We're a small machine shop that builds field instruments, and we want a folding quadcopter in the catalogue for survey offices and university labs. They'll use it to carry cameras and sensor heads, usually from a site they've walked to. Make it an 800 mm machine, measured between opposite motors. It has to lift a 3 kg head with its own power supply, which bolts on underneath by four M4 screws on a 60 mm circle and hangs down up to 110 mm. I'd like 38 minutes in the air empty and at least 15 with the full load. Keep it under 6 kg with batteries but without the head, because someone has to carry it.

Folded, it must go into a case 280 x 280 x 470 mm inside. Batteries, antennas and landing gear can come off and ride in a separate pocket, but packing, unpacking and changing batteries must all be done by hand, without tools. Expect operators to put it down fully loaded at 0.5 m/s on rough ground. It works outdoors from -10 to 45 °C and will sometimes get caught in a shower.

We'll build about a hundred a year, so special tooling needs a good reason. We have no carbon plate or large carbon tube in the shop, so don't count on either.

**Design reasoning**

**What the load and the case demand**

With a 3 kg head on a 5.35 kg aircraft, hover takes 8.35 × 9.81 = 82 N, or about 21 N a rotor. I size each rotor for 38 N, which leaves a factor of 1.86 for climbing and gusts. At full thrust the aircraft pulls 152 / 8.35 = 18 m/s², so the head hangs on its mount with 55 N. For a laden touchdown I take 95 N on each leg, against a static share of 27 N.

**Arms that fold down a column**

An arm is over 310 mm from its pivot to the end of its pod, so it won't lie along a 280 mm side. The case has height to spare, so the arms fold down 93 degrees and hang plumb around a central column, which carries the batteries in flight.

The motors hang under the arms, so they turn in toward the column when folded. On top they would face outward and bring the folded width to 290 mm or more. As drawn it is 245 mm. For the case the packs come off, and the blades turn up into their place.

**Propellers and energy**

Opposite motors 800 mm apart put neighbours about 566 mm apart. A 510 mm propeller leaves roughly 55 mm between tips. Size matters here: at equal thrust, power rises about as diameter falls. A 400 mm propeller would turn the 530 W hover into some 675 W, and 400 Wh would be flat in 36 minutes.

Two twelve-cell packs of 4.5 Ah in parallel give 44.4 V and 400 Wh. Six-cell packs of 9 Ah in series would give the same, but losing either one would stop the aircraft. Here each pack feeds the power board through its own diode, and either can land the aircraft alone: laden hover takes 23 A, and one pack gives 4.5 × 20 = 90 A. The flight controller reads each pack's voltage ahead of its diode, so the operator learns of a lost pack and lands. The diodes also keep braking current out of the packs, so the speed controllers are set to let the motors coast; braking could lift the supply past their 52 V. Six-cell packs in parallel would double the current, to about 28 A an arm at full thrust, where the chosen plugs carry 15 A continuously. The 170 rpm/V motors drive the propellers directly and give 60 / (2π × 170) = 0.056 N m an ampere. Full thrust needs 1 N m at 5,100 rpm, or 18 A, against a 1.1 N m peak. Laden hover at 3,800 rpm needs (3,800 / 5,100)² × 1 = 0.56 N m, against a 0.6 N m rating. Both margins are thin and rest on a calculated torque, so torque and winding heat must be measured at 45 °C before the motor is settled.

**A hinge that latches itself**

Full thrust puts 38 N × 0.282 m = 10.7 N m on an arm's pivot. The back of the fork bears on the hinge block about 20 mm above the pivot, with some 540 N. Thrust therefore goes into a solid stop, and the lock only has to keep the arm from dropping.

A loose pull pin can be forgotten and leaves play. Instead, a sprung 6 mm cross pin rides in slots in the block. The rising fork ramps it down, and it then climbs an 8 degree wedge and takes up the play. Drawing both knobs down 4.5 mm frees the arm. Four disc springs on the pivot press the arm's dry bronze flange onto the block with 1,300 N. I estimate 1.8 N m of friction, against 1.1 N m from the arm's weight, so a released arm stays put.

**Arm tubes and pods without carbon**

The tubes, column and plates are phenolic laminate, which is light and cuts cleanly. An arm tube is 25 mm across with a 1 mm wall. At the sleeve's mouth it carries 38 × 233 = 8,850 N mm, which over 435 mm³ is 20 MPa. Phenolic laminate breaks at about 100 MPa in bending, but fatigue at the clamped edge must be tested. Stiffness is not ample: at about 8 GPa the tip rises nearly 4 mm.

Each pod is sintered PA12 with the speed controller above and the motor below. The motor's screws tighten on brass limiters, because nylon would creep under their heads.

**Blades that swing open**

Each blade turns on a 4 mm shoulder screw between a 7075 hub and a 2 mm clamp plate. I estimate its pull at top speed as 630 N, shared between the two, so the screw is held at both ends. The blade is glass-filled nylon, moulded round a brass bush.

**Column, packs and payload**

The column is 84 mm across with a 2 mm wall. A pack stands on a shelf on each of two opposite sides, and two straps hold both. The other two sides have windows that air the power board's heat sink. A bonded aluminium cap closes the foot and carries the four M4 nuts.

**Three legs on a quick collar**

Three feet always touch rough ground together; four would rock. The price is a narrower base. On a slope it could tip with the propellers turning, so the legs must splay wider, at an angle set by tilt tests; the heels will carry more. Each leg is a 7 mm carbon rod, bought cut to length, in an aluminium ferrule at 33.5 degrees from plumb. A 95 N touchdown puts 95 × 0.135 = 12.8 N m on its pivot. The ferrule's heel takes this on the collar with about 1.1 kN.

All three legs hang on one split collar. Its thumb screw is slackened and the set slides off the column's foot. Two screw heads in the column fix its height and angle, so landing thrust doesn't depend on the clamp.

**Hub, leads and electronics**

Two 2 mm plates, 36 mm apart between centres, hold the four hinge blocks. An arm's 10.7 N m becomes about 300 N of push in one plate and pull in the other. The power board lies between them and sheds heat through a pedestal into the sink. The flight controller stands on four silicone balls: 1 N/mm under 53 g gives 22 Hz, under half of hover's 50 Hz.

Two power leads and a signal pair run inside each arm. Folding draws 11 mm of lead, which a slack loop behind the hinge pays out. A tie keeps the pull off the plug.

**Making a hundred a year**

Hinge blocks, sleeves, propeller hubs and the collar are milled from 7075, with some of their holes finished in jigs. Pins are turned, hardened and ground. Plates are routed flat, and tubes are sawn and then milled. Covers, pods and saddles are sintered from nylon powder, which allows pockets, ribs and thin walls without a mould. Only the blades earn moulds: there are 400 of each hand a year, and their twist and weight must repeat.

**Assembly and service**

The column is built first, with nuts, cap, collar, saddles, sink and legs. The lower plate with its hinge blocks goes on next, then the power board. Each arm is finished on the bench, pinned in and plugged in. Side panels, upper plate and canopy close the hub. Packs and balanced propellers go on last. A propeller comes off by two screws, the canopy by eight from below.

**Check against the brief**

- **800 mm between motors:** met within 3 mm, since the rotor axes lean 3 degrees.
- **3 kg head on four M4:** met on the 60 mm circle and for thrust, at 21 N of each rotor's 38 N; the motors' heat in laden hover is open.
- **110 mm under the foot:** met on level ground, missed on rough. There is 129 mm standing, and the rods give about 5 mm at 95 N a leg. That leaves 14 mm, so on rough ground a taller stone between the feet will touch the head. Splayed wider, the legs would bring it lower still, so the rods must be longer, by a length to be found in landings on such ground, and thicker, or they would bend further and give the height away again.
- **Under 6 kg:** met as drawn at a calculated 5.35 kg, to be confirmed on the scales. Leg catches, bigger rods and any heavier packs must share the 0.65 kg left.
- **38 minutes empty:** to be tested. It uses 84% of the charge at 530 W.
- **15 minutes laden:** to be tested. 9 Ah × 0.84 / 23 A gives 20 minutes.
- **Case:** met at 245 x 245 x 419 mm, with packs, antennas and leg collar off.
- **No tools for packing or batteries:** met for the aircraft, with knobs, straps, plugs and a thumb screw; not yet for the head. It must come off for the case, and plain M4 screws would need a key, so four M4 x 16 thumb screws must be added to the parts list, with locking patches along the whole thread: behind a thin flange, a patch at the tip would run right through the nut. They take a flange up to 10 mm thick. A head without finger room round them still needs a key, so the buyer must be asked whether any lacks it. The patches wear each time the head comes off, so a screw that turns in without drag must be replaced.
- **Landing at 0.5 m/s:** to be tested. The 95 N counts on the arms and the ground giving as well as the rods; hard ground will ask more. On the three rods alone, at 57,000 N/m and with the rotors still carrying the weight, it is 0.5 × √(57,000 × 8.35) / 3 = 115 N a leg, and a foot that lands first takes more. Rods, heels and collar must be sized for that foot.
- **Weather:** to be tested. The canopy's slots slope outward and the column drains, but the pods are vented. Their speed controllers are coated; the power board must be too. Nothing is shown yet for -10 to 45 °C: flight time must be measured cold, and motors and electronics hot.
- **No carbon plate or large tube:** met, with phenolic laminate.
- **A hundred a year:** the processes suit it; not costed. The heat sink needs a stock profile, or its extrusion die must earn its place.

The weakest point is arm stiffness. 38 N for 4 mm under roughly 0.4 kg puts the first bending near 25 Hz, close to the controller's mount. Start-up crosses it at 1,500 rpm, and the control gains must respect it. The packs' fit has to be checked: twelve small cells may need more than the 45 x 76 x 172 mm and 1,010 g allowed for a pack. Cutting the power takes both plugs, for either pack alone can turn the propellers. A label at each plug must say so; the model has none. Friction alone keeps the legs from swinging inward, so a light sideways knock on a foot in the air can move one. Each leg needs a sprung catch, released by hand, or it may fold on landing. The model below has neither the catches nor the wider, longer legs with thicker rods yet; they must be in it before release.

design.py (build123d, millimetres) builds the pieces and their assembly, and ends with product, the parts list, where each made piece names the folder of its shop programs. Its other words: bodies: what moves as one, the first standing still; joins: how the copies of a body hold; joints: a tree, each at 0 in the pose drawn; stops: copies that meet at the end of a range; springs: their two ends; cables: drawn only; order: each copy with the way it comes from, and how far; show: about six seconds of the product at work; yearly: how many are made in a year; spec: the ratings, loads, sizes and flows of such a product; drives: what moves each axis; tools: tool points with their payload; balances: it walks, flies, swims or balances. Part 1 of 3:

FILE: design.py
"""Folding quadcopter, 800 mm motor diagonal, with propellers under the arms and a closed battery column."""

from math import acos, asin, atan2, cos, degrees, hypot, radians, sin, sqrt, tan

from build123d import *


# Layout
STATIONS = (45, 135, 225, 315)  # arms, anticlockwise from +x
SIDES = (0, 90, 180, 270)
PACK_SIDES = (0, 180)
LEG_STATIONS = (69, 189, 309)
ROTOR_ANGLES = (85, 91, 86, 89)
HANDS = (1, -1, 1, -1)  # 1 turns anticlockwise, seen from above
FULL_THRUST, TOP_RPM = 38, 5100  # N a rotor, at 1 N m; hover takes 13 N at 3000 rpm, or 21 N at 3800 with the payload
DIHEDRAL = 3
M3_CLEAR, M4_CLEAR, M5_CLEAR = 3.4, 4.5, 5.5
PRINT_PLAY = 0.35  # beside a sintered face
TAPPING_PILOT = 2.3  # for 2.9 mm screws in nylon
LEAD_IN = 0.4

# Hub
HUB_FLAT, HUB_DIAGONAL = 98, 106  # centre to the long and to the short sides
PLATE_T = 2
PLATE_CORNER = 4
DECK_Z = 460  # top of the lower plate
HUB_H = 34
ROOF_Z = DECK_Z + HUB_H + PLATE_T  # top of the upper plate
ROOF_OPENING = 36  # cable way
ROOF_WINDOW, ROOF_WINDOW_AT = (30, 48), 62  # reach to the leads below
PANEL_FACE, PANEL_T = 97, 1.6
WING_FACE = 102  # the panel's ends turn in toward the hinge blocks
POST_AT, POST_D = (91, 38), 7  # canopy screws pass through these

# Canopy: height, centre to the long sides, centre to the short sides
CANOPY_RINGS = ((0, 100, 108), (24, 100, 107), (36, 80, 86), (40, 64, 69))
CANOPY_H = CANOPY_RINGS[-1][0]
CANOPY_WALL = 1.8
SCOOP, SCOOP_SIDE = ((101, 19), (68, 42)), 25  # dip in the shoulder over each pack: x and z of its floor's ends, slope of its sides
SCOOP_W = 34
SCOOP_RIBS, SCOOP_RIB = (81, 87, 93), (2, 30, 1.2)
AIR_SLOTS, AIR_SLOT, AIR_SLOT_DIP = (9, 14, 19), (52, 2.4), 30  # in the rear wall, behind the radio; they slope out against rain
BOSS_D, BOSS_H = 9, 11
INSERT_D, INSERT_L = 4, 6
ANTENNA_Y, ANTENNA_Z = -26, 12
SMA_D, SMA_HOLE, SMA_L, SMA_AF, SMA_NUT = 6.35, 6.5, 11, 8, 2  # SMA bulkhead, 1/4-36 UNS
ANTENNA_REACH, ANTENNA_L, ANTENNA_D, ANTENNA_TIP = 33, 130, 10, 7
GNSS_Y, GNSS_W, GNSS_H, GNSS_PAD = -48, 31, 10, 2
GNSS_HOLE = 12  # passes the receiver's plug

# Friction pivot of each arm and leg: the pin's head slides in one cheek, and four nested disc springs under its locknut
# draw the limb onto the other cheek with 1300 N. Dry bronze faces then hold 1.8 N m; an arm's own weight asks 1.1.
PIVOT_D, PIN_PLAY, SIDE_PLAY = 5, 0.03, 0.2
PIN_HEAD, PIN_PROUD, PIN_SLOT = 8, 1.5, 1.5
PIN_TAIL, PIN_THREAD = 11, 9.5  # beyond the far cheek, and its M5 length
PIVOT_WASHER = (10, 5.3, 1)  # ISO 7089
DISC, DISC_CONE, DISCS = (10, 5.2, 0.5), 0.06, 4  # DIN 2093 A, as fitted: free, the cone is 0.25 high

# Arm hinge, about its pivot: x outward, z up
PIVOT_R, PIVOT_UP = 117, 7
BLOCK_BACK, BLOCK_NOSE, BLOCK_W = -41, 7, 43
BLOCK_NOSE_R = 6
WEB_BACK, STOP_X = -21, -16  # the fork bears on the web's face
SILL_TOP, SILL_CORNER = -3, 3.2  # stops the folded arm
BLOCK_SCREWS = [(x, y) for x in (-35, -17) for y in (-18.5, 18.5)]
BLOCK_WINDOW, BLOCK_WINDOW_AT = (10, 22), (-26, 10)
CABLE_WINDOW, CABLE_WINDOW_Z, CABLE_EDGE = (18, 20), 11, 0.8
WINDOW_R = 3.5
HOLE_DEPTH, THREAD_DEPTH = 9, 7.5  # M3 in aluminium
LOCK_AT, LOCK_D = (-6, 18), 6  # the lock pin rides up and down in a slot in each cheek
LOCK_SLOT, LOCK_TRAVEL, LOCK_SPARE = 6.1, 4.5, 1.2  # drawn down to free the arm; it rises by the spare as the hooks wear
KNOB_D, KNOB_L = 11, 9
SPRING_D, SPRING_WIRE, SPRING_L, SPRING_FREE = 4, 0.4, 12, 16.5  # one in each cheek, under the pin
SPRING_Y, SPRING_BORE = 18.6, 4.2
STUD_D, STUD_L, STUD_RELIEF = 3, 7, (2.2, 1.1)  # M3 ends
BUSH_D, BUSH_L, BUSH_FLANGE, BUSH_LIP = 7, 5, 10, 1
TIE_X, TIE_Y, TIE_SPAN = -46, -4.5, 10  # holds the arm's leads to the lower plate, between their plug and their slack
TIE_BAND, TIE_HEAD, LEAD_D = (2.5, 1), (4.7, 5, 3.6), 3
ARM_FOLD = 90 + DIHEDRAL
LOCK_L = BLOCK_W + 2 * SIDE_PLAY
SPRING_FLOOR = LOCK_AT[1] - LOCK_D / 2 - SPRING_L

# Arm sleeve and tube, about the pivot: x along the arm
TUBE_D, TUBE_WALL, TUBE_L, TUBE_Z = 25, 1, 255, 9
FORK_W, CHEEK_T, KNUCKLE_R, FORK_TOP, FORK_CROWN = 29, 4, 6.5, 27.5, -6.5
ROOT_FROM, TUBE_X = 4, 9
# Each cheek hooks over the lock pin; these sizes are taken with the arm spread
HOOK_TIP, HOOK_WEDGE, HOOK_TIP_R = 16.3, 8, 0.8  # the pin wedges up the hook's face, and so draws the heel tight on the web
HOOK_HEEL, HOOK_HEEL_R = (17, 23), 1.2  # from heel to tip, the hook's underside ramps the pin down as the arm is raised
THROAT_X, THROAT_Z, THROAT_R = -2.5, (10.5, 22.4), 2.7
SLEEVE_D, SLEEVE_END, CABLE_BORE, SLEEVE_PLAY = 28.5, 49, 19, 0.1  # for a tube ground to within 0.05
LUG_FROM, LUG_TO, LUG_W, LUG_BOTTOM, LUG_ROOT = 26, 43, 12, -13, 3.2
CLAMP_SCREWS, CLAMP_Z = (30.5, 38.5), -9  # tightened to 0.2 N m and no more, with threadlocker; the slit stays open
SLIT_W, SLIT_FROM, SLIT_SAW, SLIT_TOP = 1.5, 26, 40, -2  # the saw's centre stops under SLIT_FROM
KEY_D, KEY_L, KEY_Z = 2, 8, TUBE_Z - TUBE_D / 2 + TUBE_WALL  # a dowel in the seat's floor clocks the tube by a notch in its end
NOTCH_W, NOTCH_L = 2.1, 4.5
MOTOR_X = 282
FORK_FACE = FORK_W / 2 + BUSH_LIP

# Pod, about the point where the rotor axis crosses the tube's
POD_FROM, BAND_TO, NOSE_FROM, POD_TO = -55, -45, 26, 31
POD_SEAM, POD_BELLY, POD_FLOOR = 16, -19, -21
POD_W, POD_SEAM_W, POD_BELLY_W = 43, 35, 34
BAND_OUTLINE = ((12, 24), (22.5, 11), (22.5, -12), (17, -20))  # half of it
BAND_GROOVE = (3, 1.5)
BAIL_R, BAIL_T, BAIL_AT = 15, 2.5, (-15, -2)  # tie-down eye
NOSE_W, NOSE_RECESS, VENT_D, VENT_SLOT, VENT_TOP = 40, 1, 15, 5, 21
VENT_RIM, VENT_RIM_H = 2, 1.5
SEAT_D, SEAT_RIM, SEAT_TOP = 60, 7, -4  # the round foot that carries the motor
DIMPLE_D, DIMPLE_AT = 5, (9, -10)
RIDGE_Z, RIDGE_H, RIDGE_W = 10, 3, 42  # along each side, under the cover's seam
POD_WALL = 2
CHAMBER_FROM, HATCH = -15, (29, 29)
SLEEVE_RIBS = (25, 16)  # tie the tube's seat to roof and belly
BELLY_POCKET = (15, 11)
LIMITER_D, LIMITER_HEAD, LIMITER_LIP = 5, 7, 1  # the motor's screws tighten on these, not on the nylon
TUBE_END = TUBE_X + TUBE_L - MOTOR_X
POD_BORE = TUBE_D + 0.25  # a push fit as sintered, which the clamp closes
FLOOR_TOP = POD_BELLY + POD_WALL
POD_CLAMP, POD_CLAMP_W = (-50, 18.5), 25  # tightened to 0.2 N m over its locknut's drag
HEAD_POCKET, NUT_POCKET = 6.4, 5.7  # round, and across flats
POD_SLIT_W, POD_SLIT_TO = 3, -26  # stays open on the widest bore as sintered
TUBE_SCREW_X, TUBE_SCREW_SLOT = -37, (4.3, 3.1)  # from below, through one wall of the tube: it clocks the pod and keeps it on; the slot takes up the sawn length
COVER_SCREWS, COVER_SCREW_Z = (-38, 23), 19.5
COVER_LUG = (6, 6, 6.5)
COVER_TOP, COVER_WALL, COVER_BEVEL, COVER_SLOPE = 33, 1.8, 3, 5
COVER_CREST, COVER_CREST_X = (10, 24, 2), -34
COVER_FIN, COVER_FIN_X = (1.6, 22, 8), -43.5
LOUVRES, LOUVRE = (-22, -16, -10), (2, 24, 1.6)
LAMP_AT, BEACON_AT = (-10.5, 27.5), (-2, 28)
LAMP_D, BEACON_D, LAMP_SEAT = 5, 3, 4
ESC_FROM, ESC_L, ESC_W, ESC_BOARD, ESC_H = -31.5, 51, 27, 1.6, 11
ESC_SCREWS, ESC_PILOT, ESC_PILOT_DEPTHS = ((-20.5, 0), (17.2, 0)), 1.8, (5.6, 8)
ESC_Z, ESC_BOSS, ESC_SOCKET_X = POD_SEAM + 3.5, 5.2, 11
LEAD_WINDOW, LEAD_WINDOW_X = (7, 14), 20  # motor leads

# Motor, from its mounting face toward the propeller
MOTOR_D, MOTOR_H = 62, 30
BASE_H, BASE_T, RING_FROM, RING_TO = 9, 5, 9.5, 24
STATOR_D, STACK, COIL_H, SLOTS, POLES = 54, 10, 15, 24, 28
BEARING_D, BEARING_W, SHAFT_D, BEARING_TUBE = 15, 5, 6, 19  # 696
BEARINGS_Z = (1.5, 18.5)
THRUST_BOSS = 8  # on the bell: the propeller pushes toward the base, and this bears on the lower bearing's inner ring
MOTOR_PCD, SHAFT_STUB = 32, 4
STATOR_Z = (RING_FROM + RING_TO) / 2 - 1

# Propeller, from the bell's seat; z up
BLADE_PIVOT, HUB_SCREW_Y = 20, 9
PROP_HUB_T, PROP_HUB_W, PROP_HUB_D, PROP_BOSS_W = 5, 15, 27, 12
CLAMP_T = 2
SHOULDER_D, SHOULDER_SEAT = 4, 4.05  # the clamp carries half of a blade's 630 N pull
BLADE_WASHER, WAVE_WASHER = (12, 4.3, 0.5), (12, 4.3, 0.5)  # the second as fitted
ROOT_D, ROOT_T, ROOT_EDGE, TRAILING_LAND = 20, 5, 1, 0.8
EYE_D, EYE_BORE = 6, 4.1  # brass bush, moulded in
PROP_GAP = BLADE_WASHER[2] + ROOT_T + WAVE_WASHER[2]
BLADE_Z = -PROP_HUB_T - BLADE_WASHER[2] - ROOT_T / 2
# span from the pivot, leading edge (y, z), trailing edge (y, z), thickness
# The sections' centres rise a little from the root's plane, so that the blade's pull takes most of the thrust's bending off its neck.
BLADE_ROWS = (
    (4, (8.5, -0.3), (-8.5, -1.3), 4.9),
    (10, (10.5, 0), (-10, -1.5), 5.3),
    (15, (14.5, 2), (-12, -3.5), 5.3),
    (21, (17.5, 4.5), (-14.5, -6), 5),
    (27, (19, 6), (-17, -8), 4.6),
    (34, (19, 7.5), (-20, -9.5), 4.2),
    (90, (17, 6.5), (-17, -5), 3.3),
    (160, (12.5, 5.5), (-12.5, -1), 2.5),
    (229, (8, 5), (-8.5, 2), 1.8),
    (235, (6.5, 8), (-8, 5.5), 1.6),
)
AEROFOIL = ((0.04, 0.24, -0.2), (0.15, 0.47, -0.31), (0.33, 0.58, -0.32), (0.65, 0.4, -0.19))  # chord share, back, face
BLADE_FOLD = (-98.7, 98.3)  # back onto the clamp, forward onto the hub

# Column
COLUMN_D, COLUMN_WALL, COLUMN_FOOT = 84, 2, 131
COLUMN_BORE = COLUMN_D - 2 * COLUMN_WALL
PLUG_D = COLUMN_BORE - 0.3
DRAIN_D = 3  # for rain that enters by the windows
FLANGE_T, SKIRT_L, SKIRT_BORE = 3, 12, 69
FLANGE_SCREW_R, FLANGE_SCREWS = 37, 6
PEDESTAL_D = 24  # locates the plate and cools the board
COLUMN_TOP = DECK_Z - PLATE_T - FLANGE_T
COLUMN_WINDOW, COLUMN_WINDOW_Z, COLUMN_WINDOW_R = (48, 54), 411, 5
SINK_D, SINK_L, SINK_CORE, SINK_RIBS, SINK_RIB, SINK_TIP = 66, 70, 13, 10, 1.3, 10
SINK_PORT, SINK_THREAD = 4.2, 16  # screw port, tapped M5
SINK_SCREW_SEAT = 6
CAP_L, CAP_WALL, CAP_BORE, CAP_EDGE = 10, 2, 77, 0.8
MOUNT_PCD, CLINCH_HOLE = 60, 5.4  # four M4 in the foot, to which a camera or sensor head is bolted
RIVET_HOLE, RIVET_BODY, RIVET_HEAD, RIVET_LIP = 6, 5.9, 6.9, 0.5  # M4 rivet nuts in the wall
RIVET_L, RIVET_THREAD, RIVET_NECK, RIVET_FOLD = 8.7, 4.5, 4.7, (8, 1)  # as set
SADDLE_ANGLE, SADDLE_ROWS = 25, (231, 345)  # of its screws: from the x axis, and their heights

# Batteries
PACK, PACK_Z, PACK_EDGE = (45, 76, 172), 224, 3
PACK_SEAM, PACK_GROOVE = 156, 0.6  # under its end cap
BALANCE_PLUG, BALANCE_AT = (5, 21, 8), (25, 148)  # 13 ways at 1.5 mm, parked on the pack's inner face
SADDLE_FACE, SADDLE_T, SADDLE_W, SADDLE_H = 44.5, 3, 64, 150
SHELF, BRACKET_Y, BRACKET_H = (43, 46, 3), 21, 8  # an unstrapped pack stands on it to a tilt of 12 degrees
WING_T, WING_H, WING_SPAN, WING_RIB = 3, 14, 33, 1.5
SADDLE_RIBS, SADDLE_RIB = (-BRACKET_Y, -11, 11, BRACKET_Y), 3
PAD = (56, 136, 1)
PACK_X = SADDLE_FACE + PAD[2] + PACK[0] / 2
STRAPS_Z, STRAP_W, STRAP_T = (297, 366), 25, 1.5
SOCKET_X, XT90, XT90_PITCH, XT90_EARS = 70, (10, 21), 11, 33  # XT90E panel socket
XT90_FLANGE, XT90_PLUG_L = (16, 42), 21

# Legs
COLLAR_Z, COLLAR_H, COLLAR_D, COLLAR_BORE = 204.5, 12, 92, COLUMN_D + 0.2
COLLAR_STOPS, STOP_NOTCH = (165, 350), (7.2, 3.5)  # two screw heads set the collar's height and angle, and take the landing's thrust
LEG_PIVOT_R, CLEVIS_END, CLEVIS_W, CLEVIS_FLOOR, CLEVIS_TOP = 53.5, 60, 18, 46, 14
CLEVIS_CORNERS = (1.5, 3)  # above and below the pivot
TANG_T, TANG_TOP, TANG_FOOT = 7, 17, -9
HEEL_FROM, HEEL_RELIEF = 8.5, 1.5  # the heel bears on the clevis's floor only from here up
LEG_WASHER = (10, 5.1, 1.5)
TANG_FACE = TANG_T / 2 + LEG_WASHER[2]
SPLIT_AT, SPLIT_W, EAR_W, EAR_END, EAR_SCREW_R = 129, 3, 16, 58.5, 54
RELIEF_D, RELIEF_DEPTH = 68, 0.3  # in the bore at the split: the band's ends stand free and spring, so that it still grips when warm
RELIEF_AT = (COLLAR_BORE - RELIEF_D) / 2 + RELIEF_DEPTH
THUMB_HEAD, THUMB_NECK, THUMB_L = (16, 3.5), (8, 6), 16
LEG_ANGLE = 33.5
FERRULE_D, FERRULE_L, FERRULE_CHAMFER = 11, 47, 0.5
ROD_D, ROD_BORE, ROD_GRIP = 7, 7.1, 30  # glued socket
ROD_L, ROD_TIP = 227, 2.3
LEG_FOLD = LEG_ANGLE + 6.1

# Avionics, all under the covers
BOARD_W, BOARD_T, BOARD_CORNER, BOARD_HOLES, SPACER_H = 84, 1.6, 7, 66, 8
BOARD_Z = DECK_Z + SPACER_H
PACK_VOLTS, PEAK_AMPS = 44.4, 70  # two packs in parallel; peak torque with the cells down to 3.3 V
BOARD_INLETS, INLET_HOLE = ((22.9, -27.1), (27.1, -22.9)), 3  # one pack's plus and minus pads; the other's lie opposite
ARM_SOCKET, ARM_SOCKET_X, ARM_PLUG_L = (15, 15, 5.5), 34.5, 10  # XT30 (2+2), right-angle
ARM_PINS, ARM_PIN_X, ARM_PIN_HOLE = (-4.5, 0.5, 5), 29, 1.9  # plus, minus, signal pair
ARM_LUG_X, ARM_LUG_Y, ARM_LUG_HOLE = 39, 7.5, 1  # its two solder lugs take the plug's force
SIGNAL_SOCKET, SIGNAL_SOCKET_AT = (22, 4.5, 7), (0, 17)  # JST PH, 10 ways
SUPPLY_DIODE, SUPPLY_DIODE_AT = (10, 11.7, 2.3), (17, -17)  # one for each pack, beside its pads
THERMAL_PAD = 1  # as fitted
TRAY, TRAY_CORNER, DAMPERS = (84, 64), 6, (72, 52)
DAMPER_D, DAMPER_H, DAMPER_WALL = 11, 10, 0.8  # four hollow balls of 0.25 N/mm carry the 53 g tray at 22 Hz, under half the rotors' hover speed
DAMPER_NECK, DAMPER_LIP, DAMPER_BORE = 6, (8, 1.5), 3.6
TRAY_Z = ROOF_Z + DAMPER_H
CONTROLLER, CONTROLLER_HOLES = (58, 44, 16), 30.5
RADIO, RADIO_Y, RADIO_HOLES = (62, 34, 14), 76, (52, 24)
COOLER, COOLER_FINS, FAN_D = (56, 32, 7), 13, 24  # the radio's fan draws air in by the hinge blocks and blows it out at the canopy's slots

LOW = (Align.CENTER, Align.CENTER, Align.MIN)
HIGH = (Align.CENTER, Align.CENTER, Align.MAX)
ONWARD = (Align.MIN, Align.CENTER, Align.CENTER)
HEAD_DOWN, HEAD_X, HEAD_Y, HEAD_MINUS_Y = Rot(180, 0, 0), Rot(0, 90, 0), Rot(-90, 0, 0), Rot(90, 0, 0)
BOTH_WAYS = ((1, HEAD_Y), (-1, HEAD_MINUS_Y))


def polar(radius, angle):
    return radius * cos(radians(angle)), radius * sin(radians(angle))


def turned(point, angle):
    x, y = point
    return x * cos(radians(angle)) - y * sin(radians(angle)), x * sin(radians(angle)) + y * cos(radians(angle))


def corners(length, width, y=0):
    return [(i * length / 2, y + j * width / 2) for i in (-1, 1) for j in (-1, 1)]


def octagon(flat, diagonal):
    half = diagonal * sqrt(2) - flat
    return [turned((flat, y), side) for side in SIDES for y in (-half, half)]


BLOCK_HOLES = [turned((PIVOT_R + x, y), a) for a in STATIONS for x, y in BLOCK_SCREWS]
POST_HOLES = [turned((POST_AT[0], y), a) for a in SIDES for y in (-POST_AT[1], POST_AT[1])]
FLANGE_HOLES = [polar(FLANGE_SCREW_R, 30 + k * 360 / FLANGE_SCREWS) for k in range(FLANGE_SCREWS)]
SKIRT_ANGLES = [k * 360 / FLANGE_SCREWS for k in range(FLANGE_SCREWS)]
SPACER_HOLES = [turned(p, STATIONS[0]) for p in corners(BOARD_HOLES, BOARD_HOLES)]
SOCKET_HOLES = corners(2 * SOCKET_X, XT90_EARS)
TIE_HOLES = [turned((PIVOT_R + TIE_X, TIE_Y + k * TIE_SPAN / 2), a) for a in STATIONS for k in (-1, 1)]
DAMPER_HOLES = corners(*DAMPERS)
MOUNT_HOLES = [polar(MOUNT_PCD / 2, a) for a in STATIONS]
MOTOR_HOLES = [polar(MOTOR_PCD / 2, a) for a in STATIONS]
SADDLE_ANGLES = [side + k * SADDLE_ANGLE for side in PACK_SIDES for k in (-1, 1)]
BLADE_PIVOTS = [(BLADE_PIVOT, 0), (-BLADE_PIVOT, 0)]
HUB_SCREWS = [(0, HUB_SCREW_Y), (0, -HUB_SCREW_Y)]


# ---------------------------------------------------------------- hub


def plate_outline():
    with BuildSketch() as outline:
        Polygon(*octagon(HUB_FLAT, HUB_DIAGONAL), align=None)
        fillet(outline.vertices(), PLATE_CORNER)
    return outline.sketch


def lower_openings():
    with BuildSketch() as openings:
        Circle(PEDESTAL_D / 2 + 0.1)
        with GridLocations(2 * SOCKET_X, 0, 2, 1):
            RectangleRounded(XT90[0] + 1.2, XT90[1] + 1.2, 1.6)
    return openings.sketch


def upper_openings():
    with BuildSketch() as openings:
        Circle(ROOF_OPENING / 2)
        with GridLocations(2 * ROOF_WINDOW_AT, 0, 2, 1):
            RectangleRounded(*ROOF_WINDOW, 6)
        with Locations((0, -ROOF_WINDOW_AT)):
            RectangleRounded(*ROOF_WINDOW, 6, rotation=90)
    return openings.sketch


def tray_outline():
    with BuildSketch() as outline:
        RectangleRounded(*TRAY, TRAY_CORNER)
    return outline.sketch


LOWER_HOLES = {M3_CLEAR: BLOCK_HOLES + POST_HOLES + FLANGE_HOLES + SPACER_HOLES + SOCKET_HOLES + TIE_HOLES}
UPPER_HOLES = {M3_CLEAR: BLOCK_HOLES + POST_HOLES + corners(*RADIO_HOLES, RADIO_Y), DAMPER_NECK: DAMPER_HOLES}
TRAY_HOLES = {M3_CLEAR: corners(CONTROLLER_HOLES, CONTROLLER_HOLES), DAMPER_NECK: DAMPER_HOLES}


def routed_plate(outline, holes, openings=None):
    with BuildPart() as plate:
        extrude(outline, amount=PLATE_T)
        if openings:
            extrude(openings, amount=PLATE_T, mode=Mode.SUBTRACT)
        for d, centres in holes.items():
            with Locations(*centres):
                Hole(d / 2)
    return plate.part


def make_lower_plate():
    return routed_plate(plate_outline(), LOWER_HOLES, lower_openings())


def make_upper_plate():
    return routed_plate(plate_outline(), UPPER_HOLES, upper_openings())


def make_controller_tray():
    return routed_plate(tray_outline(), TRAY_HOLES)


def make_side_panel():
    with BuildPart() as panel:
        with BuildSketch():
            Polygon(*octagon(PANEL_FACE, WING_FACE), align=None)
            Polygon(*octagon(PANEL_FACE - PANEL_T, WING_FACE - PANEL_T), align=None, mode=Mode.SUBTRACT)
            with Locations((sqrt(2) * (BLOCK_W / 2 + PRINT_PLAY), 0)):  # ends just short of the hinge blocks
                Rectangle(2 * HUB_FLAT, 2 * HUB_FLAT, rotation=-45, align=Align.MIN, mode=Mode.INTERSECT)
            with Locations(*POST_HOLES[:2]):
                Circle(POST_D / 2)
                Rectangle(PANEL_FACE - POST_AT[0] - 1, POST_D - 2, align=(Align.MIN, Align.CENTER))
                Circle(1.5 + PRINT_PLAY, mode=Mode.SUBTRACT)
        extrude(amount=HUB_H)
    return panel.part


def canopy_body(inset):
    with BuildPart() as body:
        for height, flat, diagonal in CANOPY_RINGS:
            drop = inset if height == CANOPY_H else 0.7 * inset * bool(height)
            with BuildSketch(Plane.XY.offset(height - drop)):
                Polygon(*octagon(flat - inset, diagonal - inset), align=None)
        loft(ruled=True)
        for side in (1, -1):
            for x, z in SCOOP:
                with BuildSketch(Plane.YZ.offset(side * x)):
                    run, rise = polar(SCOOP_W, SCOOP_SIDE)
                    with Locations((0, z - 1.2 * inset)):
                        Polygon((-SCOOP_W / 2, 0), (SCOOP_W / 2, 0), (SCOOP_W / 2 + run, rise), (-SCOOP_W / 2 - run, rise), align=None)
            loft(ruled=True, mode=Mode.SUBTRACT)
    return body.part


def make_canopy():
    with BuildPart() as canopy:
        add(canopy_body(0))
        (x0, z0), (x1, z1) = SCOOP
        slope = atan2(z1 - z0, x0 - x1)
        with Locations(*[Rot(0, 0, a) * Pos(x, 0, z0 + (x0 - x) * tan(slope)) * Rot(0, degrees(slope), 0) for a in PACK_SIDES for x in SCOOP_RIBS]):
            Box(*SCOOP_RIB[:2], 2 * SCOOP_RIB[2])
        add(canopy_body(CANOPY_WALL), mode=Mode.SUBTRACT)
        with Locations(*[Pos(0, CANOPY_RINGS[0][1], z) * Rot(-AIR_SLOT_DIP, 0, 0) for z in AIR_SLOTS]):
            Box(AIR_SLOT[0], 4 * CANOPY_WALL, AIR_SLOT[1], mode=Mode.SUBTRACT)
        with BuildSketch():
            for side in SIDES:
                with Locations(Rot(0, 0, side)), Locations(*POST_HOLES[:2]):
                    Circle(BOSS_D / 2)
                    Rectangle(HUB_FLAT + 1 - POST_AT[0], BOSS_D - 2, align=(Align.MIN, Align.CENTER))
        extrude(amount=BOSS_H)
        with Locations(*POST_HOLES):
            Cylinder(INSERT_D / 2, BOSS_H - 2, align=LOW, mode=Mode.SUBTRACT)
        with BuildSketch(Plane.YZ):
            with Locations((ANTENNA_Y, ANTENNA_Z)):
                Circle(SMA_HOLE / 2)
        extrude(amount=2 * HUB_FLAT, both=True, mode=Mode.SUBTRACT)
        with Locations((0, GNSS_Y, CANOPY_H)):
            Hole(GNSS_HOLE / 2, 2 * CANOPY_WALL)
    return canopy.part


# ---------------------------------------------------------------- arm hinge


def block_profile():
    with BuildSketch(Plane.XZ) as profile:
        with Locations((BLOCK_BACK, -PIVOT_UP)):
            Rectangle(BLOCK_NOSE - BLOCK_BACK, HUB_H, align=Align.MIN)
        fillet(profile.vertices().group_by(Axis.X)[-1], BLOCK_NOSE_R)
    return profile.sketch


def block_window():
    with BuildSketch(Plane.XZ) as window:
        with Locations(BLOCK_WINDOW_AT):
            RectangleRounded(*BLOCK_WINDOW, WINDOW_R)
    return window.sketch


def cable_window():
    with BuildSketch(Plane.YZ) as window:
        with Locations((0, CABLE_WINDOW_Z)):
            RectangleRounded(*CABLE_WINDOW, WINDOW_R)
    return window.sketch


def lock_slot():
    with BuildSketch(Plane.XZ) as slot:
        with Locations((LOCK_AT[0], LOCK_AT[1] + (LOCK_SPARE - LOCK_TRAVEL) / 2)):
            SlotOverall(LOCK_TRAVEL + LOCK_SPARE + LOCK_D, LOCK_SLOT, rotation=90)
    return slot.sketch


def block_room(bottom):
    """The room between the cheeks, open at the top; the fork's play lies on the side of the pin's head."""
    with BuildSketch(Plane.YZ) as room:
        with Locations((-FORK_FACE, bottom)):
            RectangleRounded(2 * FORK_FACE + SIDE_PLAY, HUB_H + 3 - bottom, SILL_CORNER, align=Align.MIN)
    return room.sketch


def make_hinge_block():
    with BuildPart() as block:
        extrude(block_profile(), amount=BLOCK_W / 2, both=True)
        extrude(block_window(), amount=BLOCK_W, both=True, mode=Mode.SUBTRACT)
        extrude(Pos(-KNUCKLE_R, 0, 0) * block_room(-HUB_H / 2), amount=HUB_H, mode=Mode.SUBTRACT)
        extrude(Pos(STOP_X, 0, 0) * block_room(SILL_TOP), amount=HUB_H, mode=Mode.SUBTRACT)
        extrude(Pos(WEB_BACK, 0, 0) * block_room(-HUB_H / 2), amount=-HUB_H, mode=Mode.SUBTRACT)
        extrude(cable_window(), amount=BLOCK_BACK, mode=Mode.SUBTRACT)
        web = block.faces().filter_by(Plane.YZ).filter_by_position(Axis.X, WEB_BACK, STOP_X)
        chamfer([edge for face in web for wire in face.inner_wires() for edge in wire.edges()], CABLE_EDGE)
        extrude(lock_slot(), amount=BLOCK_W, both=True, mode=Mode.SUBTRACT)
        with Locations(Pos(0, BLOCK_W / 2, 0) * HEAD_Y):
            CounterBoreHole(PIVOT_D / 2, PIN_HEAD / 2, BLOCK_W / 2)
        with Locations(*[(LOCK_AT[0], k * SPRING_Y, SPRING_FLOOR) for k in (-1, 1)]):
            Cylinder(SPRING_BORE / 2, HUB_H, align=LOW, mode=Mode.SUBTRACT)
        with Locations(*[(x, y, z) for x, y in BLOCK_SCREWS for z in (-PIVOT_UP, HUB_H - PIVOT_UP)]):
            Cylinder(1.5, 2 * HOLE_DEPTH, mode=Mode.SUBTRACT)
    return block.part


def fork_profile():
    grip = Vector(LOCK_AT) + Vector(polar((LOCK_D - PIN_PLAY) / 2, 180 - HOOK_WEDGE))
    wedge = lambda z: (grip.X + (z - grip.Y) * tan(radians(HOOK_WEDGE)), z)
    hook = [(STOP_X, HOOK_HEEL[1]), (STOP_X, HOOK_HEEL[0]), wedge(HOOK_TIP), wedge(THROAT_Z[1]), (THROAT_X, THROAT_Z[1]), (THROAT_X, THROAT_Z[0])]
    hook = [turned(point, -DIHEDRAL) for point in hook]
    tangent = degrees(atan2(hook[-1][1], hook[-1][0]) + acos(KNUCKLE_R / hypot(*hook[-1])))
    with BuildSketch(Plane.XZ) as profile:
        with BuildLine():
            Polyline((0, -KNUCKLE_R), (TUBE_X, -KNUCKLE_R), (TUBE_X, FORK_TOP), (FORK_CROWN, FORK_TOP), *hook, polar(KNUCKLE_R, tangent))
            CenterArc((0, 0), KNUCKLE_R, tangent, 270 - tangent)
        make_face()
        for corner, radius in zip([(FORK_CROWN, FORK_TOP), *hook], (THROAT_R, HOOK_HEEL_R, HOOK_HEEL_R, HOOK_TIP_R, THROAT_R, THROAT_R, THROAT_R)):
            fillet(profile.vertices().sort_by_distance(corner)[0], radius)
    return profile.sketch


def sleeve_section(lugs):
    with BuildSketch(Plane.YZ) as section:
        with Locations((0, TUBE_Z)):
            Circle(SLEEVE_D / 2)
            if lugs:
                Rectangle(LUG_W, TUBE_Z - LUG_BOTTOM, align=(Align.CENTER, Align.MAX))
        if lugs:
            fillet(section.vertices().group_by(Axis.Y)[0], 1)
            fillet([v for v in section.vertices() if abs(abs(v.X) - LUG_W / 2) < 0.01 and v.Y > CLAMP_Z], LUG_ROOT)
    return section.sketch


def make_arm_sleeve():
    with BuildPart() as sleeve:
        extrude(fork_profile(), amount=FORK_W / 2, both=True)
        with Locations((ROOT_FROM, 0, 0)):
            Box(HUB_H, FORK_W - 2 * CHEEK_T, 2 * HUB_H, align=(Align.MAX, Align.CENTER, Align.CENTER), mode=Mode.SUBTRACT)
        extrude(Pos(TUBE_X, 0, 0) * sleeve_section(False), amount=SLEEVE_END - TUBE_X)
        extrude(Pos(LUG_FROM, 0, 0) * sleeve_section(True), amount=LUG_TO - LUG_FROM)
        with Locations(Pos(SLEEVE_END, 0, TUBE_Z) * HEAD_X):
            CounterBoreHole(CABLE_BORE / 2, (TUBE_D + SLEEVE_PLAY) / 2, SLEEVE_END - TUBE_X, SLEEVE_END)
        chamfer(sleeve.faces().sort_by(Axis.X)[-1].edges(), LEAD_IN)
        with BuildSketch(Plane.XZ):
            Circle(BUSH_D / 2)
            with Locations(*[(x, CLAMP_Z) for x in CLAMP_SCREWS]):
                Circle(1.5)
        extrude(amount=FORK_W, both=True, mode=Mode.SUBTRACT)
        with Locations(*[Pos(x, LUG_W / 2, CLAMP_Z) * HEAD_Y for x in CLAMP_SCREWS]):
            Hole(M3_CLEAR / 2, LUG_W / 2)
        with Locations(Pos(ROOT_FROM, 0, TUBE_Z) * HEAD_X):  # the leads run over this edge
            Cone(CABLE_BORE / 2 + LEAD_IN, CABLE_BORE / 2, LEAD_IN, align=LOW, mode=Mode.SUBTRACT)
        with Locations(Pos(ROOT_FROM, 0, KEY_Z) * HEAD_X):
            Cylinder(KEY_D / 2, KEY_L, align=LOW, mode=Mode.SUBTRACT)
        with BuildSketch(Plane.XZ):
            with Locations((SLIT_FROM + SLEEVE_END / 2, SLIT_TOP - SLIT_SAW / 2)):
                SlotCenterToCenter(SLEEVE_END, SLIT_SAW)
        extrude(amount=SLIT_W / 2, both=True, mode=Mode.SUBTRACT)
    return sleeve.part


def pin_lengths(face, width):
    """A pivot pin's head and shank, for a limb with its faces at plus and minus face, between cheeks of that width overall."""
    return width / 2 - face + PIN_PROUD, face + width / 2 + PIN_TAIL


HINGE_PIN, LEG_PIN = pin_lengths(FORK_FACE, BLOCK_W), pin_lengths(TANG_FACE, CLEVIS_W)


def pivot_pin(head, shank):
    with BuildPart() as pin:
        Cylinder((PIN_HEAD - PIN_PLAY) / 2, head, align=LOW)
        chamfer(pin.edges().filter_by(GeomType.CIRCLE), LEAD_IN)
        Cylinder((PIVOT_D - PIN_PLAY) / 2, shank, align=HIGH)
        with Locations((0, 0, -shank)):  # M5 6g, whose crests are ground with the shank and so pass the 5 mm bores
            Cylinder(PIVOT_D / 2, PIN_THREAD, align=LOW)
        chamfer(pin.edges().group_by(Axis.Z)[0], LEAD_IN)
        with Locations((0, 0, head)):  # held by a screwdriver while the nut is set
            Box(PIN_HEAD, PIN_SLOT, PIN_SLOT, align=HIGH, mode=Mode.SUBTRACT)
    return pin.part


def make_hinge_pin():
    return pivot_pin(*HINGE_PIN)


def make_leg_screw():
    return pivot_pin(*LEG_PIN)


def make_lock_pin():
    with BuildPart() as pin:
        Cylinder((LOCK_D - PIN_PLAY) / 2, LOCK_L, align=LOW)
        chamfer(pin.edges().filter_by(GeomType.CIRCLE), LEAD_IN)
        with Locations(HEAD_DOWN, Pos(0, 0, LOCK_L)):
            Cylinder(STUD_RELIEF[0] / 2, STUD_RELIEF[1], align=LOW)
            with Locations((0, 0, STUD_L)):
                Cylinder(STUD_D / 2, STUD_L - STUD_RELIEF[1], align=HIGH)
        chamfer(pin.edges().group_by(Axis.Z)[0] + pin.edges().group_by(Axis.Z)[-1], 0.5)
    return pin.part


def make_lock_knob():
    with BuildPart() as knob:
        Cylinder(KNOB_D / 2, KNOB_L, align=LOW)
        chamfer(knob.edges().group_by(Axis.Z)[-1], 1)
        Hole(STUD_D / 2)
    return knob.part


def make_lock_spring():
    return ring(SPRING_D, SPRING_D - 2 * SPRING_WIRE, SPRING_L)


TUBE_SCREW_AT = MOTOR_X + TUBE_SCREW_X - TUBE_X


def make_arm_tube():
    with BuildPart() as tube:
        with BuildSketch(Plane.YZ):
            Circle(TUBE_D / 2)
            Circle(TUBE_D / 2 - TUBE_WALL, mode=Mode.SUBTRACT)
        extrude(amount=TUBE_L)
        with BuildSketch():
            SlotOverall(2 * NOTCH_L, NOTCH_W)
            with Locations((TUBE_SCREW_AT, 0)):
                SlotOverall(*TUBE_SCREW_SLOT)
        extrude(amount=-TUBE_D, mode=Mode.SUBTRACT)
    return tube.part


# ---------------------------------------------------------------- pod


def barrel_section(inset=0):
    with BuildSketch() as section:
        with BuildLine():
            Polyline((0, POD_SEAM), (POD_SEAM_W / 2, POD_SEAM), (POD_SEAM_W / 2, POD_SEAM - 3))
            ThreePointArc((POD_SEAM_W / 2, POD_SEAM - 3), (POD_W / 2, 1), (POD_SEAM_W / 2 + 1, -10))
            Polyline((POD_SEAM_W / 2 + 1, -10), (POD_BELLY_W / 2, POD_BELLY), (0, POD_BELLY))
            mirror(about=Plane.YZ)
        make_face()
        if inset:
            offset(amount=-inset, kind=Kind.INTERSECTION)
    return section.sketch


def pod_hollow():
    """The chamber, and the two pockets beside the tube's seat."""
    with BuildPart() as hollow:
        extrude(Plane.YZ.offset(NOSE_FROM) * barrel_section(POD_WALL), amount=NOSE_FROM - CHAMBER_FROM, dir=(-1, 0, 0))
        with BuildSketch(Plane.YZ.offset(CHAMBER_FROM)) as pockets:
            add(barrel_section(POD_WALL))
            Circle(POD_BORE / 2 + POD_WALL, mode=Mode.SUBTRACT)
            for width, side in zip(SLEEVE_RIBS, (Align.MIN, Align.MAX)):
                Rectangle(width, POD_W, align=(Align.CENTER, side), mode=Mode.SUBTRACT)
        extrude(amount=CHAMBER_FROM - POD_FROM - POD_WALL, dir=(-1, 0, 0))
    return hollow.part


def seat_body(inset):
    with BuildPart() as seat:
        with BuildSketch(Plane.XZ):
            rim, shoulder = SEAT_D / 2 - inset, POD_FLOOR + SEAT_RIM - 0.4 * inset
            Polygon((0, POD_FLOOR), (rim, POD_FLOOR), (rim, shoulder), (POD_W / 2 - 2 - 0.4 * inset, SEAT_TOP - inset), (0, SEAT_TOP - inset), align=None)
        revolve(axis=Axis.Z)
    return seat.part


def seat_pockets():
    """The seat's two wings, and the belly under the tube's end, are hollow and open toward the motor."""
    with BuildPart() as pockets:
        add(seat_body(POD_WALL))
        Box(SEAT_D, POD_BELLY_W, SEAT_D, mode=Mode.SUBTRACT)
        extrude(Plane.YZ * barrel_section(), amount=SEAT_D / 2, both=True, mode=Mode.SUBTRACT)
        with BuildSketch(Plane.XY.offset(POD_FLOOR)):
            with Locations((CHAMBER_FROM - POD_WALL, 0)):
                RectangleRounded(*BELLY_POCKET, 2, align=(Align.MAX, Align.CENTER))
        extrude(amount=-POD_FLOOR - POD_BORE / 2 - POD_WALL)
    return pockets.part


def make_pod():
    with BuildPart() as pod:
        with BuildSketch(Plane.YZ.offset(POD_FROM)):  # eye
            with Locations(BAIL_AT):
                Ellipse(BAIL_R, BAIL_R + 2)
                Ellipse(BAIL_R - BAIL_T, BAIL_R + 2 - BAIL_T, mode=Mode.SUBTRACT)
                Rectangle(2 * BAIL_R, 3 * BAIL_R, align=(Align.MIN, Align.CENTER), mode=Mode.SUBTRACT)
        extrude(amount=BAIL_T)
        with BuildSketch(Plane.YZ.offset(POD_FROM)) as band:  # clamp band with two ribs
            Polygon(*BAND_OUTLINE[::-1], *[(-y, z) for y, z in BAND_OUTLINE], align=None)
            fillet(band.vertices(), 4)
        extrude(amount=BAND_TO - POD_FROM - 0.5)
        loft([Plane.YZ.offset(BAND_TO - 0.5) * band.sketch_local, Plane.YZ.offset(BAND_TO) * scale(band.sketch_local, 0.5, about=(0, 0, 0), mode=Mode.PRIVATE)], ruled=True)
        with BuildSketch(Plane.YZ.offset(POD_CLAMP[0])):
            with GridLocations(2 * BAND_OUTLINE[1][0], 0, 2, 1):
                Rectangle(2 * BAND_GROOVE[1], POD_W)
        extrude(amount=BAND_GROOVE[0] / 2, both=True, mode=Mode.SUBTRACT)
        extrude(Plane.YZ.offset(BAND_TO - 1) * barrel_section(), amount=NOSE_FROM - BAND_TO + 1, dir=(1, 0, 0))
        with BuildSketch(Plane.YZ.offset(BAND_TO - 1)):
            with Locations((0, RIDGE_Z)):
                SlotOverall(RIDGE_W, RIDGE_H)
        extrude(amount=NOSE_FROM - BAND_TO + 1)
        add(seat_body(0))
        split(bisect_by=Plane.YZ.offset(NOSE_FROM), keep=Keep.BOTTOM)
        with Locations(*[Pos(i * DIMPLE_AT[0], j * SEAT_D / 2, DIMPLE_AT[1]) * way for i in (-1, 1) for j, way in BOTH_WAYS]):
            Cylinder(DIMPLE_D / 2, (SEAT_D - POD_W) / 2 + 2, align=HIGH, mode=Mode.SUBTRACT)
        for room in (pod_hollow(), seat_pockets()):
            add(room, mode=Mode.SUBTRACT)
        with Locations(Pos(POD_FROM, 0, 0) * Rot(0, -90, 0)):  # the tube's seat, and the cable way behind it
            CounterBoreHole(CABLE_BORE / 2 + 1, POD_BORE / 2, TUBE_END - POD_FROM, CHAMBER_FROM - POD_FROM)
            Cone(POD_BORE / 2, POD_BORE / 2 + 1, 1, align=HIGH, mode=Mode.SUBTRACT)
        with BuildSketch(Plane.XY.offset(POD_SEAM)):  # hatch over the motor's screws
            with Locations((CHAMBER_FROM + 0.5, 0)):
                RectangleRounded(*HATCH, 2, align=(Align.MIN, Align.CENTER))
        extrude(amount=-POD_WALL - 1, mode=Mode.SUBTRACT)
        with Locations(*[(x, y, POD_SEAM) for x, y in MOTOR_HOLES]):
            CounterBoreHole(LIMITER_D / 2, LIMITER_HEAD / 2 + PRINT_PLAY, POD_SEAM - FLOOR_TOP)
        with BuildSketch(Plane.XY.offset(POD_SEAM)):  # lugs for the cover
            with Locations(*[(x, j * (POD_SEAM_W / 2 - COVER_WALL - 0.25 - COVER_LUG[1] / 2)) for x in COVER_SCREWS for j in (-1, 1)]):
                Rectangle(*COVER_LUG[:2])
        extrude(amount=COVER_LUG[2])
        with Locations(*[(x, y, POD_SEAM) for x, y in ESC_SCREWS]):
            Cylinder(ESC_BOSS / 2, ESC_Z - POD_SEAM, align=LOW)
        with BuildSketch():  # clamp slit, with a round end
            with Locations((POD_FROM, 0)):
                SlotOverall(2 * (POD_SLIT_TO - POD_FROM), POD_SLIT_W)
        extrude(amount=BAND_OUTLINE[0][1], mode=Mode.SUBTRACT)
        with Locations(Pos(POD_CLAMP[0], POD_W / 2, POD_CLAMP[1]) * HEAD_Y):
            CounterBoreHole(M3_CLEAR / 2, HEAD_POCKET / 2, (POD_W - POD_CLAMP_W) / 2)
        with BuildSketch(Plane.XZ.offset(POD_CLAMP_W / 2)):  # keeps the nut from turning
            with Locations(POD_CLAMP):
                RegularPolygon(NUT_POCKET / 2, 6, major_radius=False)
        extrude(amount=POD_W / 2, mode=Mode.SUBTRACT)
        with BuildSketch(Plane.XY.offset(POD_FLOOR)):  # pilot for the motor
            Circle(BEARING_D / 2 - 0.1)
        extrude(amount=-1)
        with BuildSketch(Plane.XY.offset(FLOOR_TOP)):
            Circle(BEARING_D / 2 - 2)
            with Locations((LEAD_WINDOW_X, 0)):
                RectangleRounded(*LEAD_WINDOW, 3)
        extrude(amount=-POD_SEAM, mode=Mode.SUBTRACT)
        with Locations(Pos(TUBE_SCREW_X, 0, POD_BELLY) * HEAD_DOWN):
            Hole(INSERT_D / 2, -POD_BELLY)
        with Locations(*[Pos(x, 0, COVER_SCREW_Z) * HEAD_Y for x in COVER_SCREWS]):
            Cylinder(TAPPING_PILOT / 2, POD_W, mode=Mode.SUBTRACT)
        for at, depth in zip(ESC_SCREWS, ESC_PILOT_DEPTHS):
            with Locations((*at, ESC_Z)):
                Hole(ESC_PILOT / 2, depth)
    return pod.part


def keyhole():
    with BuildSketch(Plane.YZ.offset(POD_TO)) as vent:
        Circle(VENT_D / 2)
        SlotOverall(VENT_TOP, VENT_SLOT, rotation=90, align=(Align.MIN, Align.CENTER))
    return vent.sketch


def cover_body(inset):
    with BuildPart() as body:
        with BuildSketch(Plane.XZ):
            start, end, top = BAND_TO + PRINT_PLAY + inset, POD_TO - inset, COVER_TOP - inset
            Polygon((start, POD_SEAM), (end, POD_SEAM), (end, top), (start + COVER_SLOPE, top), (start, top - COVER_SLOPE - 2), align=None)
        extrude(amount=POD_SEAM_W / 2 - inset, both=True)
        chamfer(body.edges().filter_by(Axis.X).group_by(Axis.Z)[-1], COVER_BEVEL - 0.6 * inset)
    return body.part


def make_pod_cover():
    with BuildPart() as cover:
        add(cover_body(0))
        with Locations((COVER_CREST_X, 0, COVER_TOP)):
            Box(*COVER_CREST, align=LOW)
        with Locations(*[(x, 0, COVER_TOP) for x in LOUVRES]):
            Box(*LOUVRE, align=LOW)
        chamfer(cover.edges().group_by(Axis.Z)[-1], 0.8)
        with Locations((COVER_FIN_X, 0, COVER_TOP + 1)):
            Box(*COVER_FIN, align=HIGH)
        add(cover_body(COVER_WALL), mode=Mode.SUBTRACT)
        with BuildSketch(Plane.YZ.offset(POD_TO)) as nose:  # end plate
            with Locations((0, POD_SEAM)):
                RectangleRounded(NOSE_W, POD_SEAM - POD_FLOOR - PRINT_PLAY, 2.4, align=(Align.CENTER, Align.MAX))
        extrude(amount=NOSE_FROM + PRINT_PLAY - POD_TO)
        extrude(offset(nose.sketch, -COVER_WALL, mode=Mode.PRIVATE).moved(Pos(-COVER_WALL - NOSE_RECESS, 0, 0)), amount=-COVER_WALL - NOSE_RECESS, mode=Mode.SUBTRACT)
        with BuildSketch(Plane.YZ.offset(POD_TO)):
            RectangleRounded(NOSE_W - 12, 26, 7)
        extrude(amount=-NOSE_RECESS, mode=Mode.SUBTRACT)
        extrude(offset(keyhole(), VENT_RIM, mode=Mode.PRIVATE), amount=VENT_RIM_H, both=True)
        extrude(keyhole(), amount=POD_TO - NOSE_FROM, both=True, mode=Mode.SUBTRACT)  # lets air through
        with Locations(*[(x - 2.5, 0, COVER_TOP) for x in LOUVRES]):  # an air slot beside each rib
            Box(1.5, LOUVRE[1] - 2, 3 * COVER_WALL, mode=Mode.SUBTRACT)
        with Locations(*[Pos(x, 0, COVER_SCREW_Z) * HEAD_Y for x in COVER_SCREWS]):
            Cylinder(M3_CLEAR / 2, POD_W, mode=Mode.SUBTRACT)
        with Locations(Pos(POD_TO - 1, *LAMP_AT) * HEAD_X):
            Cylinder(LAMP_D / 2 + 1.5, LAMP_SEAT - 1, align=HIGH)
        for d, at in ((LAMP_D, LAMP_AT), (BEACON_D, BEACON_AT)):
            with Locations(Pos(POD_TO, *at) * HEAD_X):
                Hole(d / 2 + 0.2, LAMP_SEAT)
    return cover.part


# ---------------------------------------------------------------- propeller


def prop_outline():
    with BuildSketch() as outline:
        SlotCenterToCenter(2 * BLADE_PIVOT, PROP_HUB_W)
        Circle(PROP_HUB_D / 2)
        fillet([v for v in outline.vertices() if abs(v.X) < PROP_HUB_D / 2 and 1 < abs(v.Y) < PROP_HUB_W], 5)
    return outline.sketch


def prop_boss():
    with BuildSketch() as boss:
        SlotOverall(PROP_HUB_D - 1, PROP_BOSS_W, rotation=90)
    return boss.sketch


def make_propeller_hub():
    with BuildPart() as hub:
        extrude(prop_outline(), amount=-PROP_HUB_T)
        extrude(prop_boss(), amount=-PROP_HUB_T - PROP_GAP)
        Hole(SHAFT_D / 2)  # on the motor's 6 mm pilot
        with Locations(*HUB_SCREWS):
            Hole(M3_CLEAR / 2)
        with Locations(*BLADE_PIVOTS):
            Hole(1.5)
    return hub.part


def make_blade_clamp():
    with BuildPart() as clamp:
        extrude(prop_outline(), amount=-CLAMP_T)
        with Locations(*HUB_SCREWS):
            Hole(M3_CLEAR / 2)
        with Locations(*BLADE_PIVOTS):
            Hole(SHOULDER_SEAT / 2)
    return clamp.part


def aerofoil(row, hand):
    """The back, the trailing land and the face of one blade section."""
    span, (lead_y, lead_z), (trail_y, trail_z), thick = row
    point = lambda share, rise: Vector(span, hand * (lead_y + share * (trail_y - lead_y)), lead_z + share * (trail_z - lead_z) + rise)
    back = [point(0, 0), *[point(s, up * (thick - 0.2) + s * TRAILING_LAND) for s, up, _ in AEROFOIL], point(1, TRAILING_LAND)]
    face = [point(0, 0), *[point(s, down * (thick - 0.2)) for s, _, down in AEROFOIL], point(1, 0)]
    knots = [0, *[s**0.75 for s, _, _ in AEROFOIL], 1]
    return Edge.make_spline(back, parameters=knots), Edge.make_line(back[-1], face[-1]), Edge.make_spline(face, parameters=knots)


def blade_root():
    with BuildPart() as root:
        Cylinder(ROOT_D / 2, ROOT_T)
        fillet(root.edges().filter_by(GeomType.CIRCLE), ROOT_EDGE)
    return root.part


def blade(hand):
    with BuildPart() as wing:
        loft([Face(Wire(aerofoil(row, hand))) for row in BLADE_ROWS], ruled=True)
        add(blade_root())
        Hole(EYE_D / 2)
    return wing.part


def make_blade_bush():
    with BuildPart() as bush:
        Cylinder(EYE_D / 2, ROOT_T)
        Hole(EYE_BORE / 2)
    return bush.part


def make_ccw_blade():
    return blade(1)


def make_cw_blade():
    with BuildPart() as wing:
        add(blade(1))
        mirror(about=Plane.XZ, mode=Mode.REPLACE)
    return wing.part


# ---------------------------------------------------------------- column and legs

SKIRT_SCREW_Z = COLUMN_TOP - SKIRT_L / 2
PEDESTAL_H = FLANGE_T + PLATE_T + SPACER_H - THERMAL_PAD
RIVET_NUTS = [(a, z) for a in SADDLE_ANGLES for z in SADDLE_ROWS] + [(a, COLLAR_Z + COLLAR_H / 2) for a in COLLAR_STOPS]
COLUMN_HOLES = {M3_CLEAR: [(a, SKIRT_SCREW_Z) for a in SKIRT_ANGLES], RIVET_HOLE: RIVET_NUTS}


def radial(angle, radius, z):
    """A place whose z points out from the column."""
    return Rot(0, 0, angle) * Pos(radius, 0, z) * HEAD_X


def column_window():
    with BuildSketch(Plane.XZ) as window:
        with Locations((0, COLUMN_WINDOW_Z - COLUMN_FOOT)):
            RectangleRounded(*COLUMN_WINDOW, COLUMN_WINDOW_R)
    return window.sketch

def make_column():
    with BuildPart() as column:
        add(ring(COLUMN_D, COLUMN_BORE, COLUMN_TOP - COLUMN_FOOT))
        extrude(column_window(), amount=COLUMN_D, both=True, mode=Mode.SUBTRACT)  # air for the heat sink
        for d, places in COLUMN_HOLES.items():
            with Locations(*[radial(a, COLUMN_D / 2, z - COLUMN_FOOT) for a, z in places]):
                Hole(d / 2, 2 * COLUMN_WALL)
    return column.part


def make_column_flange():
    with BuildPart() as flange:
        Cylinder(COLUMN_D / 2, FLANGE_T, align=LOW)
        Cylinder(PEDESTAL_D / 2, PEDESTAL_H, align=LOW)
        Cylinder(PLUG_D / 2, SKIRT_L, align=HIGH)
        chamfer(flange.edges().group_by(Axis.Z)[0] + flange.edges().group_by(Axis.Z)[-1], LEAD_IN)
        Cylinder(SKIRT_BORE / 2, SKIRT_L, align=HIGH, mode=Mode.SUBTRACT)
        with Locations((0, 0, PEDESTAL_H)):
            CounterBoreHole(M5_CLEAR / 2, 5, SINK_SCREW_SEAT)
        with Locations(*[(x, y, FLANGE_T) for x, y in FLANGE_HOLES]):
            Hole(1.5, HOLE_DEPTH)
        with Locations(*[radial(a, PLUG_D / 2, -SKIRT_L / 2) for a in SKIRT_ANGLES]):
            Hole(1.5, HOLE_DEPTH)
    return flange.part


def sink_section():
    with BuildSketch() as section:
        Circle(SINK_CORE / 2)
        with PolarLocations(0, SINK_RIBS, 90):
            Rectangle(SINK_D / 2 - SINK_RIB / 2, SINK_RIB, align=(Align.MIN, Align.CENTER))
            with Locations((SINK_D / 2 - SINK_RIB / 2, 0)):
                RectangleRounded(SINK_RIB, SINK_TIP, 0.5)
        fillet([v for v in section.vertices() if hypot(v.X, v.Y) < SINK_CORE / 2 + 0.1], 1)
        Circle(SINK_PORT / 2, mode=Mode.SUBTRACT)
    return section.sketch


def make_heat_sink():
    with BuildPart() as sink:
        extrude(sink_section(), amount=-SINK_L)
        Hole(2.5, SINK_THREAD)
    return sink.part


def make_foot_cap():
    with BuildPart() as cap:
        Cylinder(PLUG_D / 2, CAP_L, align=LOW)
        chamfer(cap.edges().group_by(Axis.Z)[-1], LEAD_IN)
        Cylinder(COLUMN_D / 2, CAP_WALL, align=HIGH)
        chamfer(cap.edges().group_by(Axis.Z)[0], CAP_EDGE)  # leads the leg collar on
        Cylinder(CAP_BORE / 2, CAP_L, align=LOW, mode=Mode.SUBTRACT)
        Hole(DRAIN_D / 2)
        with Locations(*MOUNT_HOLES):
            Hole(CLINCH_HOLE / 2)
    return cap.part


def make_battery_saddle():
    with BuildPart() as saddle:
        with BuildSketch(Plane.YZ.offset(SADDLE_FACE)):
            with Locations((0, -SHELF[2])):
                RectangleRounded(SADDLE_W, SADDLE_H, 4, align=(Align.CENTER, Align.MIN))
        extrude(amount=-SADDLE_T)
        with BuildSketch():
            with Locations((SADDLE_FACE, 0)):
                RectangleRounded(2 * SHELF[0], SHELF[1], 6)
            split(bisect_by=Plane.YZ.offset(SADDLE_FACE - 1))
        extrude(amount=-SHELF[2])
        back = polar(COLUMN_D / 2, WING_SPAN)[0]
        with BuildSketch(*[Plane.XZ.offset(k * BRACKET_Y) for k in (-1, 1)]):  # under the shelf, each side of a leg's clevis
            Polygon((back, -SHELF[2]), (back, -SHELF[2] - BRACKET_H), (SADDLE_FACE, -SHELF[2] - BRACKET_H), (SADDLE_FACE + SHELF[0] - 6, -SHELF[2]), align=None)
        extrude(amount=SADDLE_RIB / 2, both=True)
        for z in SADDLE_ROWS:  # a wing on the column at each row of screws, between two ribs
            with BuildSketch(Plane.XY.offset(z - PACK_Z)):
                Circle(COLUMN_D / 2 + WING_T)
                Polygon((0, 0), polar(COLUMN_D, -WING_SPAN), polar(COLUMN_D, WING_SPAN), align=None, mode=Mode.INTERSECT)
                Rectangle(2 * SADDLE_FACE, COLUMN_D, mode=Mode.INTERSECT)
            extrude(amount=WING_H / 2, both=True)
            with Locations(*[(SADDLE_FACE, 0, z - PACK_Z + k * (WING_H + WING_RIB) / 2) for k in (-1, 1)]):
                Box(SADDLE_FACE - back, 2 * polar(COLUMN_D / 2 + WING_T, WING_SPAN)[1] + 1, WING_RIB, align=(Align.MAX, Align.CENTER, Align.CENTER))
        levels = [-SHELF[2], *[z - PACK_Z + k * WING_H / 2 for z in SADDLE_ROWS for k in (-1, 1)], SADDLE_H - SHELF[2]]
        for foot, top in zip(levels[::2], levels[1::2]):  # lean the plate and its shelf on the column
            with Locations(*[(SADDLE_FACE, y, foot) for y in SADDLE_RIBS]):
                Box(SADDLE_FACE - back, SADDLE_RIB, top - foot, align=(Align.MAX, Align.CENTER, Align.MIN))
        Cylinder(COLUMN_D / 2, 2 * SADDLE_H, mode=Mode.SUBTRACT)
        with Locations(*[radial(a, COLUMN_D / 2, z - PACK_Z) for a in SADDLE_ANGLES[:2] for z in SADDLE_ROWS]):
            Cylinder(RIVET_HEAD / 2 + PRINT_PLAY, 2 * RIVET_LIP, mode=Mode.SUBTRACT)
            with Locations((0, 0, WING_T + 12)):
                CounterBoreHole(M4_CLEAR / 2, 4.2, 12, 12 + WING_T)
    return saddle.part


def make_battery_pad():
    with BuildPart() as pad:
        with BuildSketch():
            RectangleRounded(PAD[1], PAD[0], 4)
        extrude(amount=PAD[2])
    return pad.part


def collar_outline():
    with BuildSketch() as outline:
        Circle(COLLAR_D / 2)
        for angle, end, width in [(a, CLEVIS_END, CLEVIS_W) for a in LEG_STATIONS] + [(SPLIT_AT, EAR_END, EAR_W)]:
            Rectangle(end, width, rotation=angle, align=(Align.MIN, Align.CENTER))
        roots = [v for v in outline.vertices() if hypot(v.X, v.Y) < COLLAR_D / 2 + 0.1 and abs(v.Y) > 0.1]
        fillet(roots, 3.2)
        fillet([v for v in outline.vertices() if hypot(v.X, v.Y) > EAR_END], 0.8)
    return outline.sketch


def clevis_room(corner):
    """The three slots for the legs, open outward; each leg's play lies on the side of its pin's head."""
    with BuildSketch() as room:
        with PolarLocations(0, len(LEG_STATIONS), LEG_STATIONS[0]), Locations((CLEVIS_FLOOR, -TANG_FACE)):
            RectangleRounded(CLEVIS_END - CLEVIS_FLOOR + 8, 2 * TANG_FACE + SIDE_PLAY, corner, align=Align.MIN)
    return room.sketch
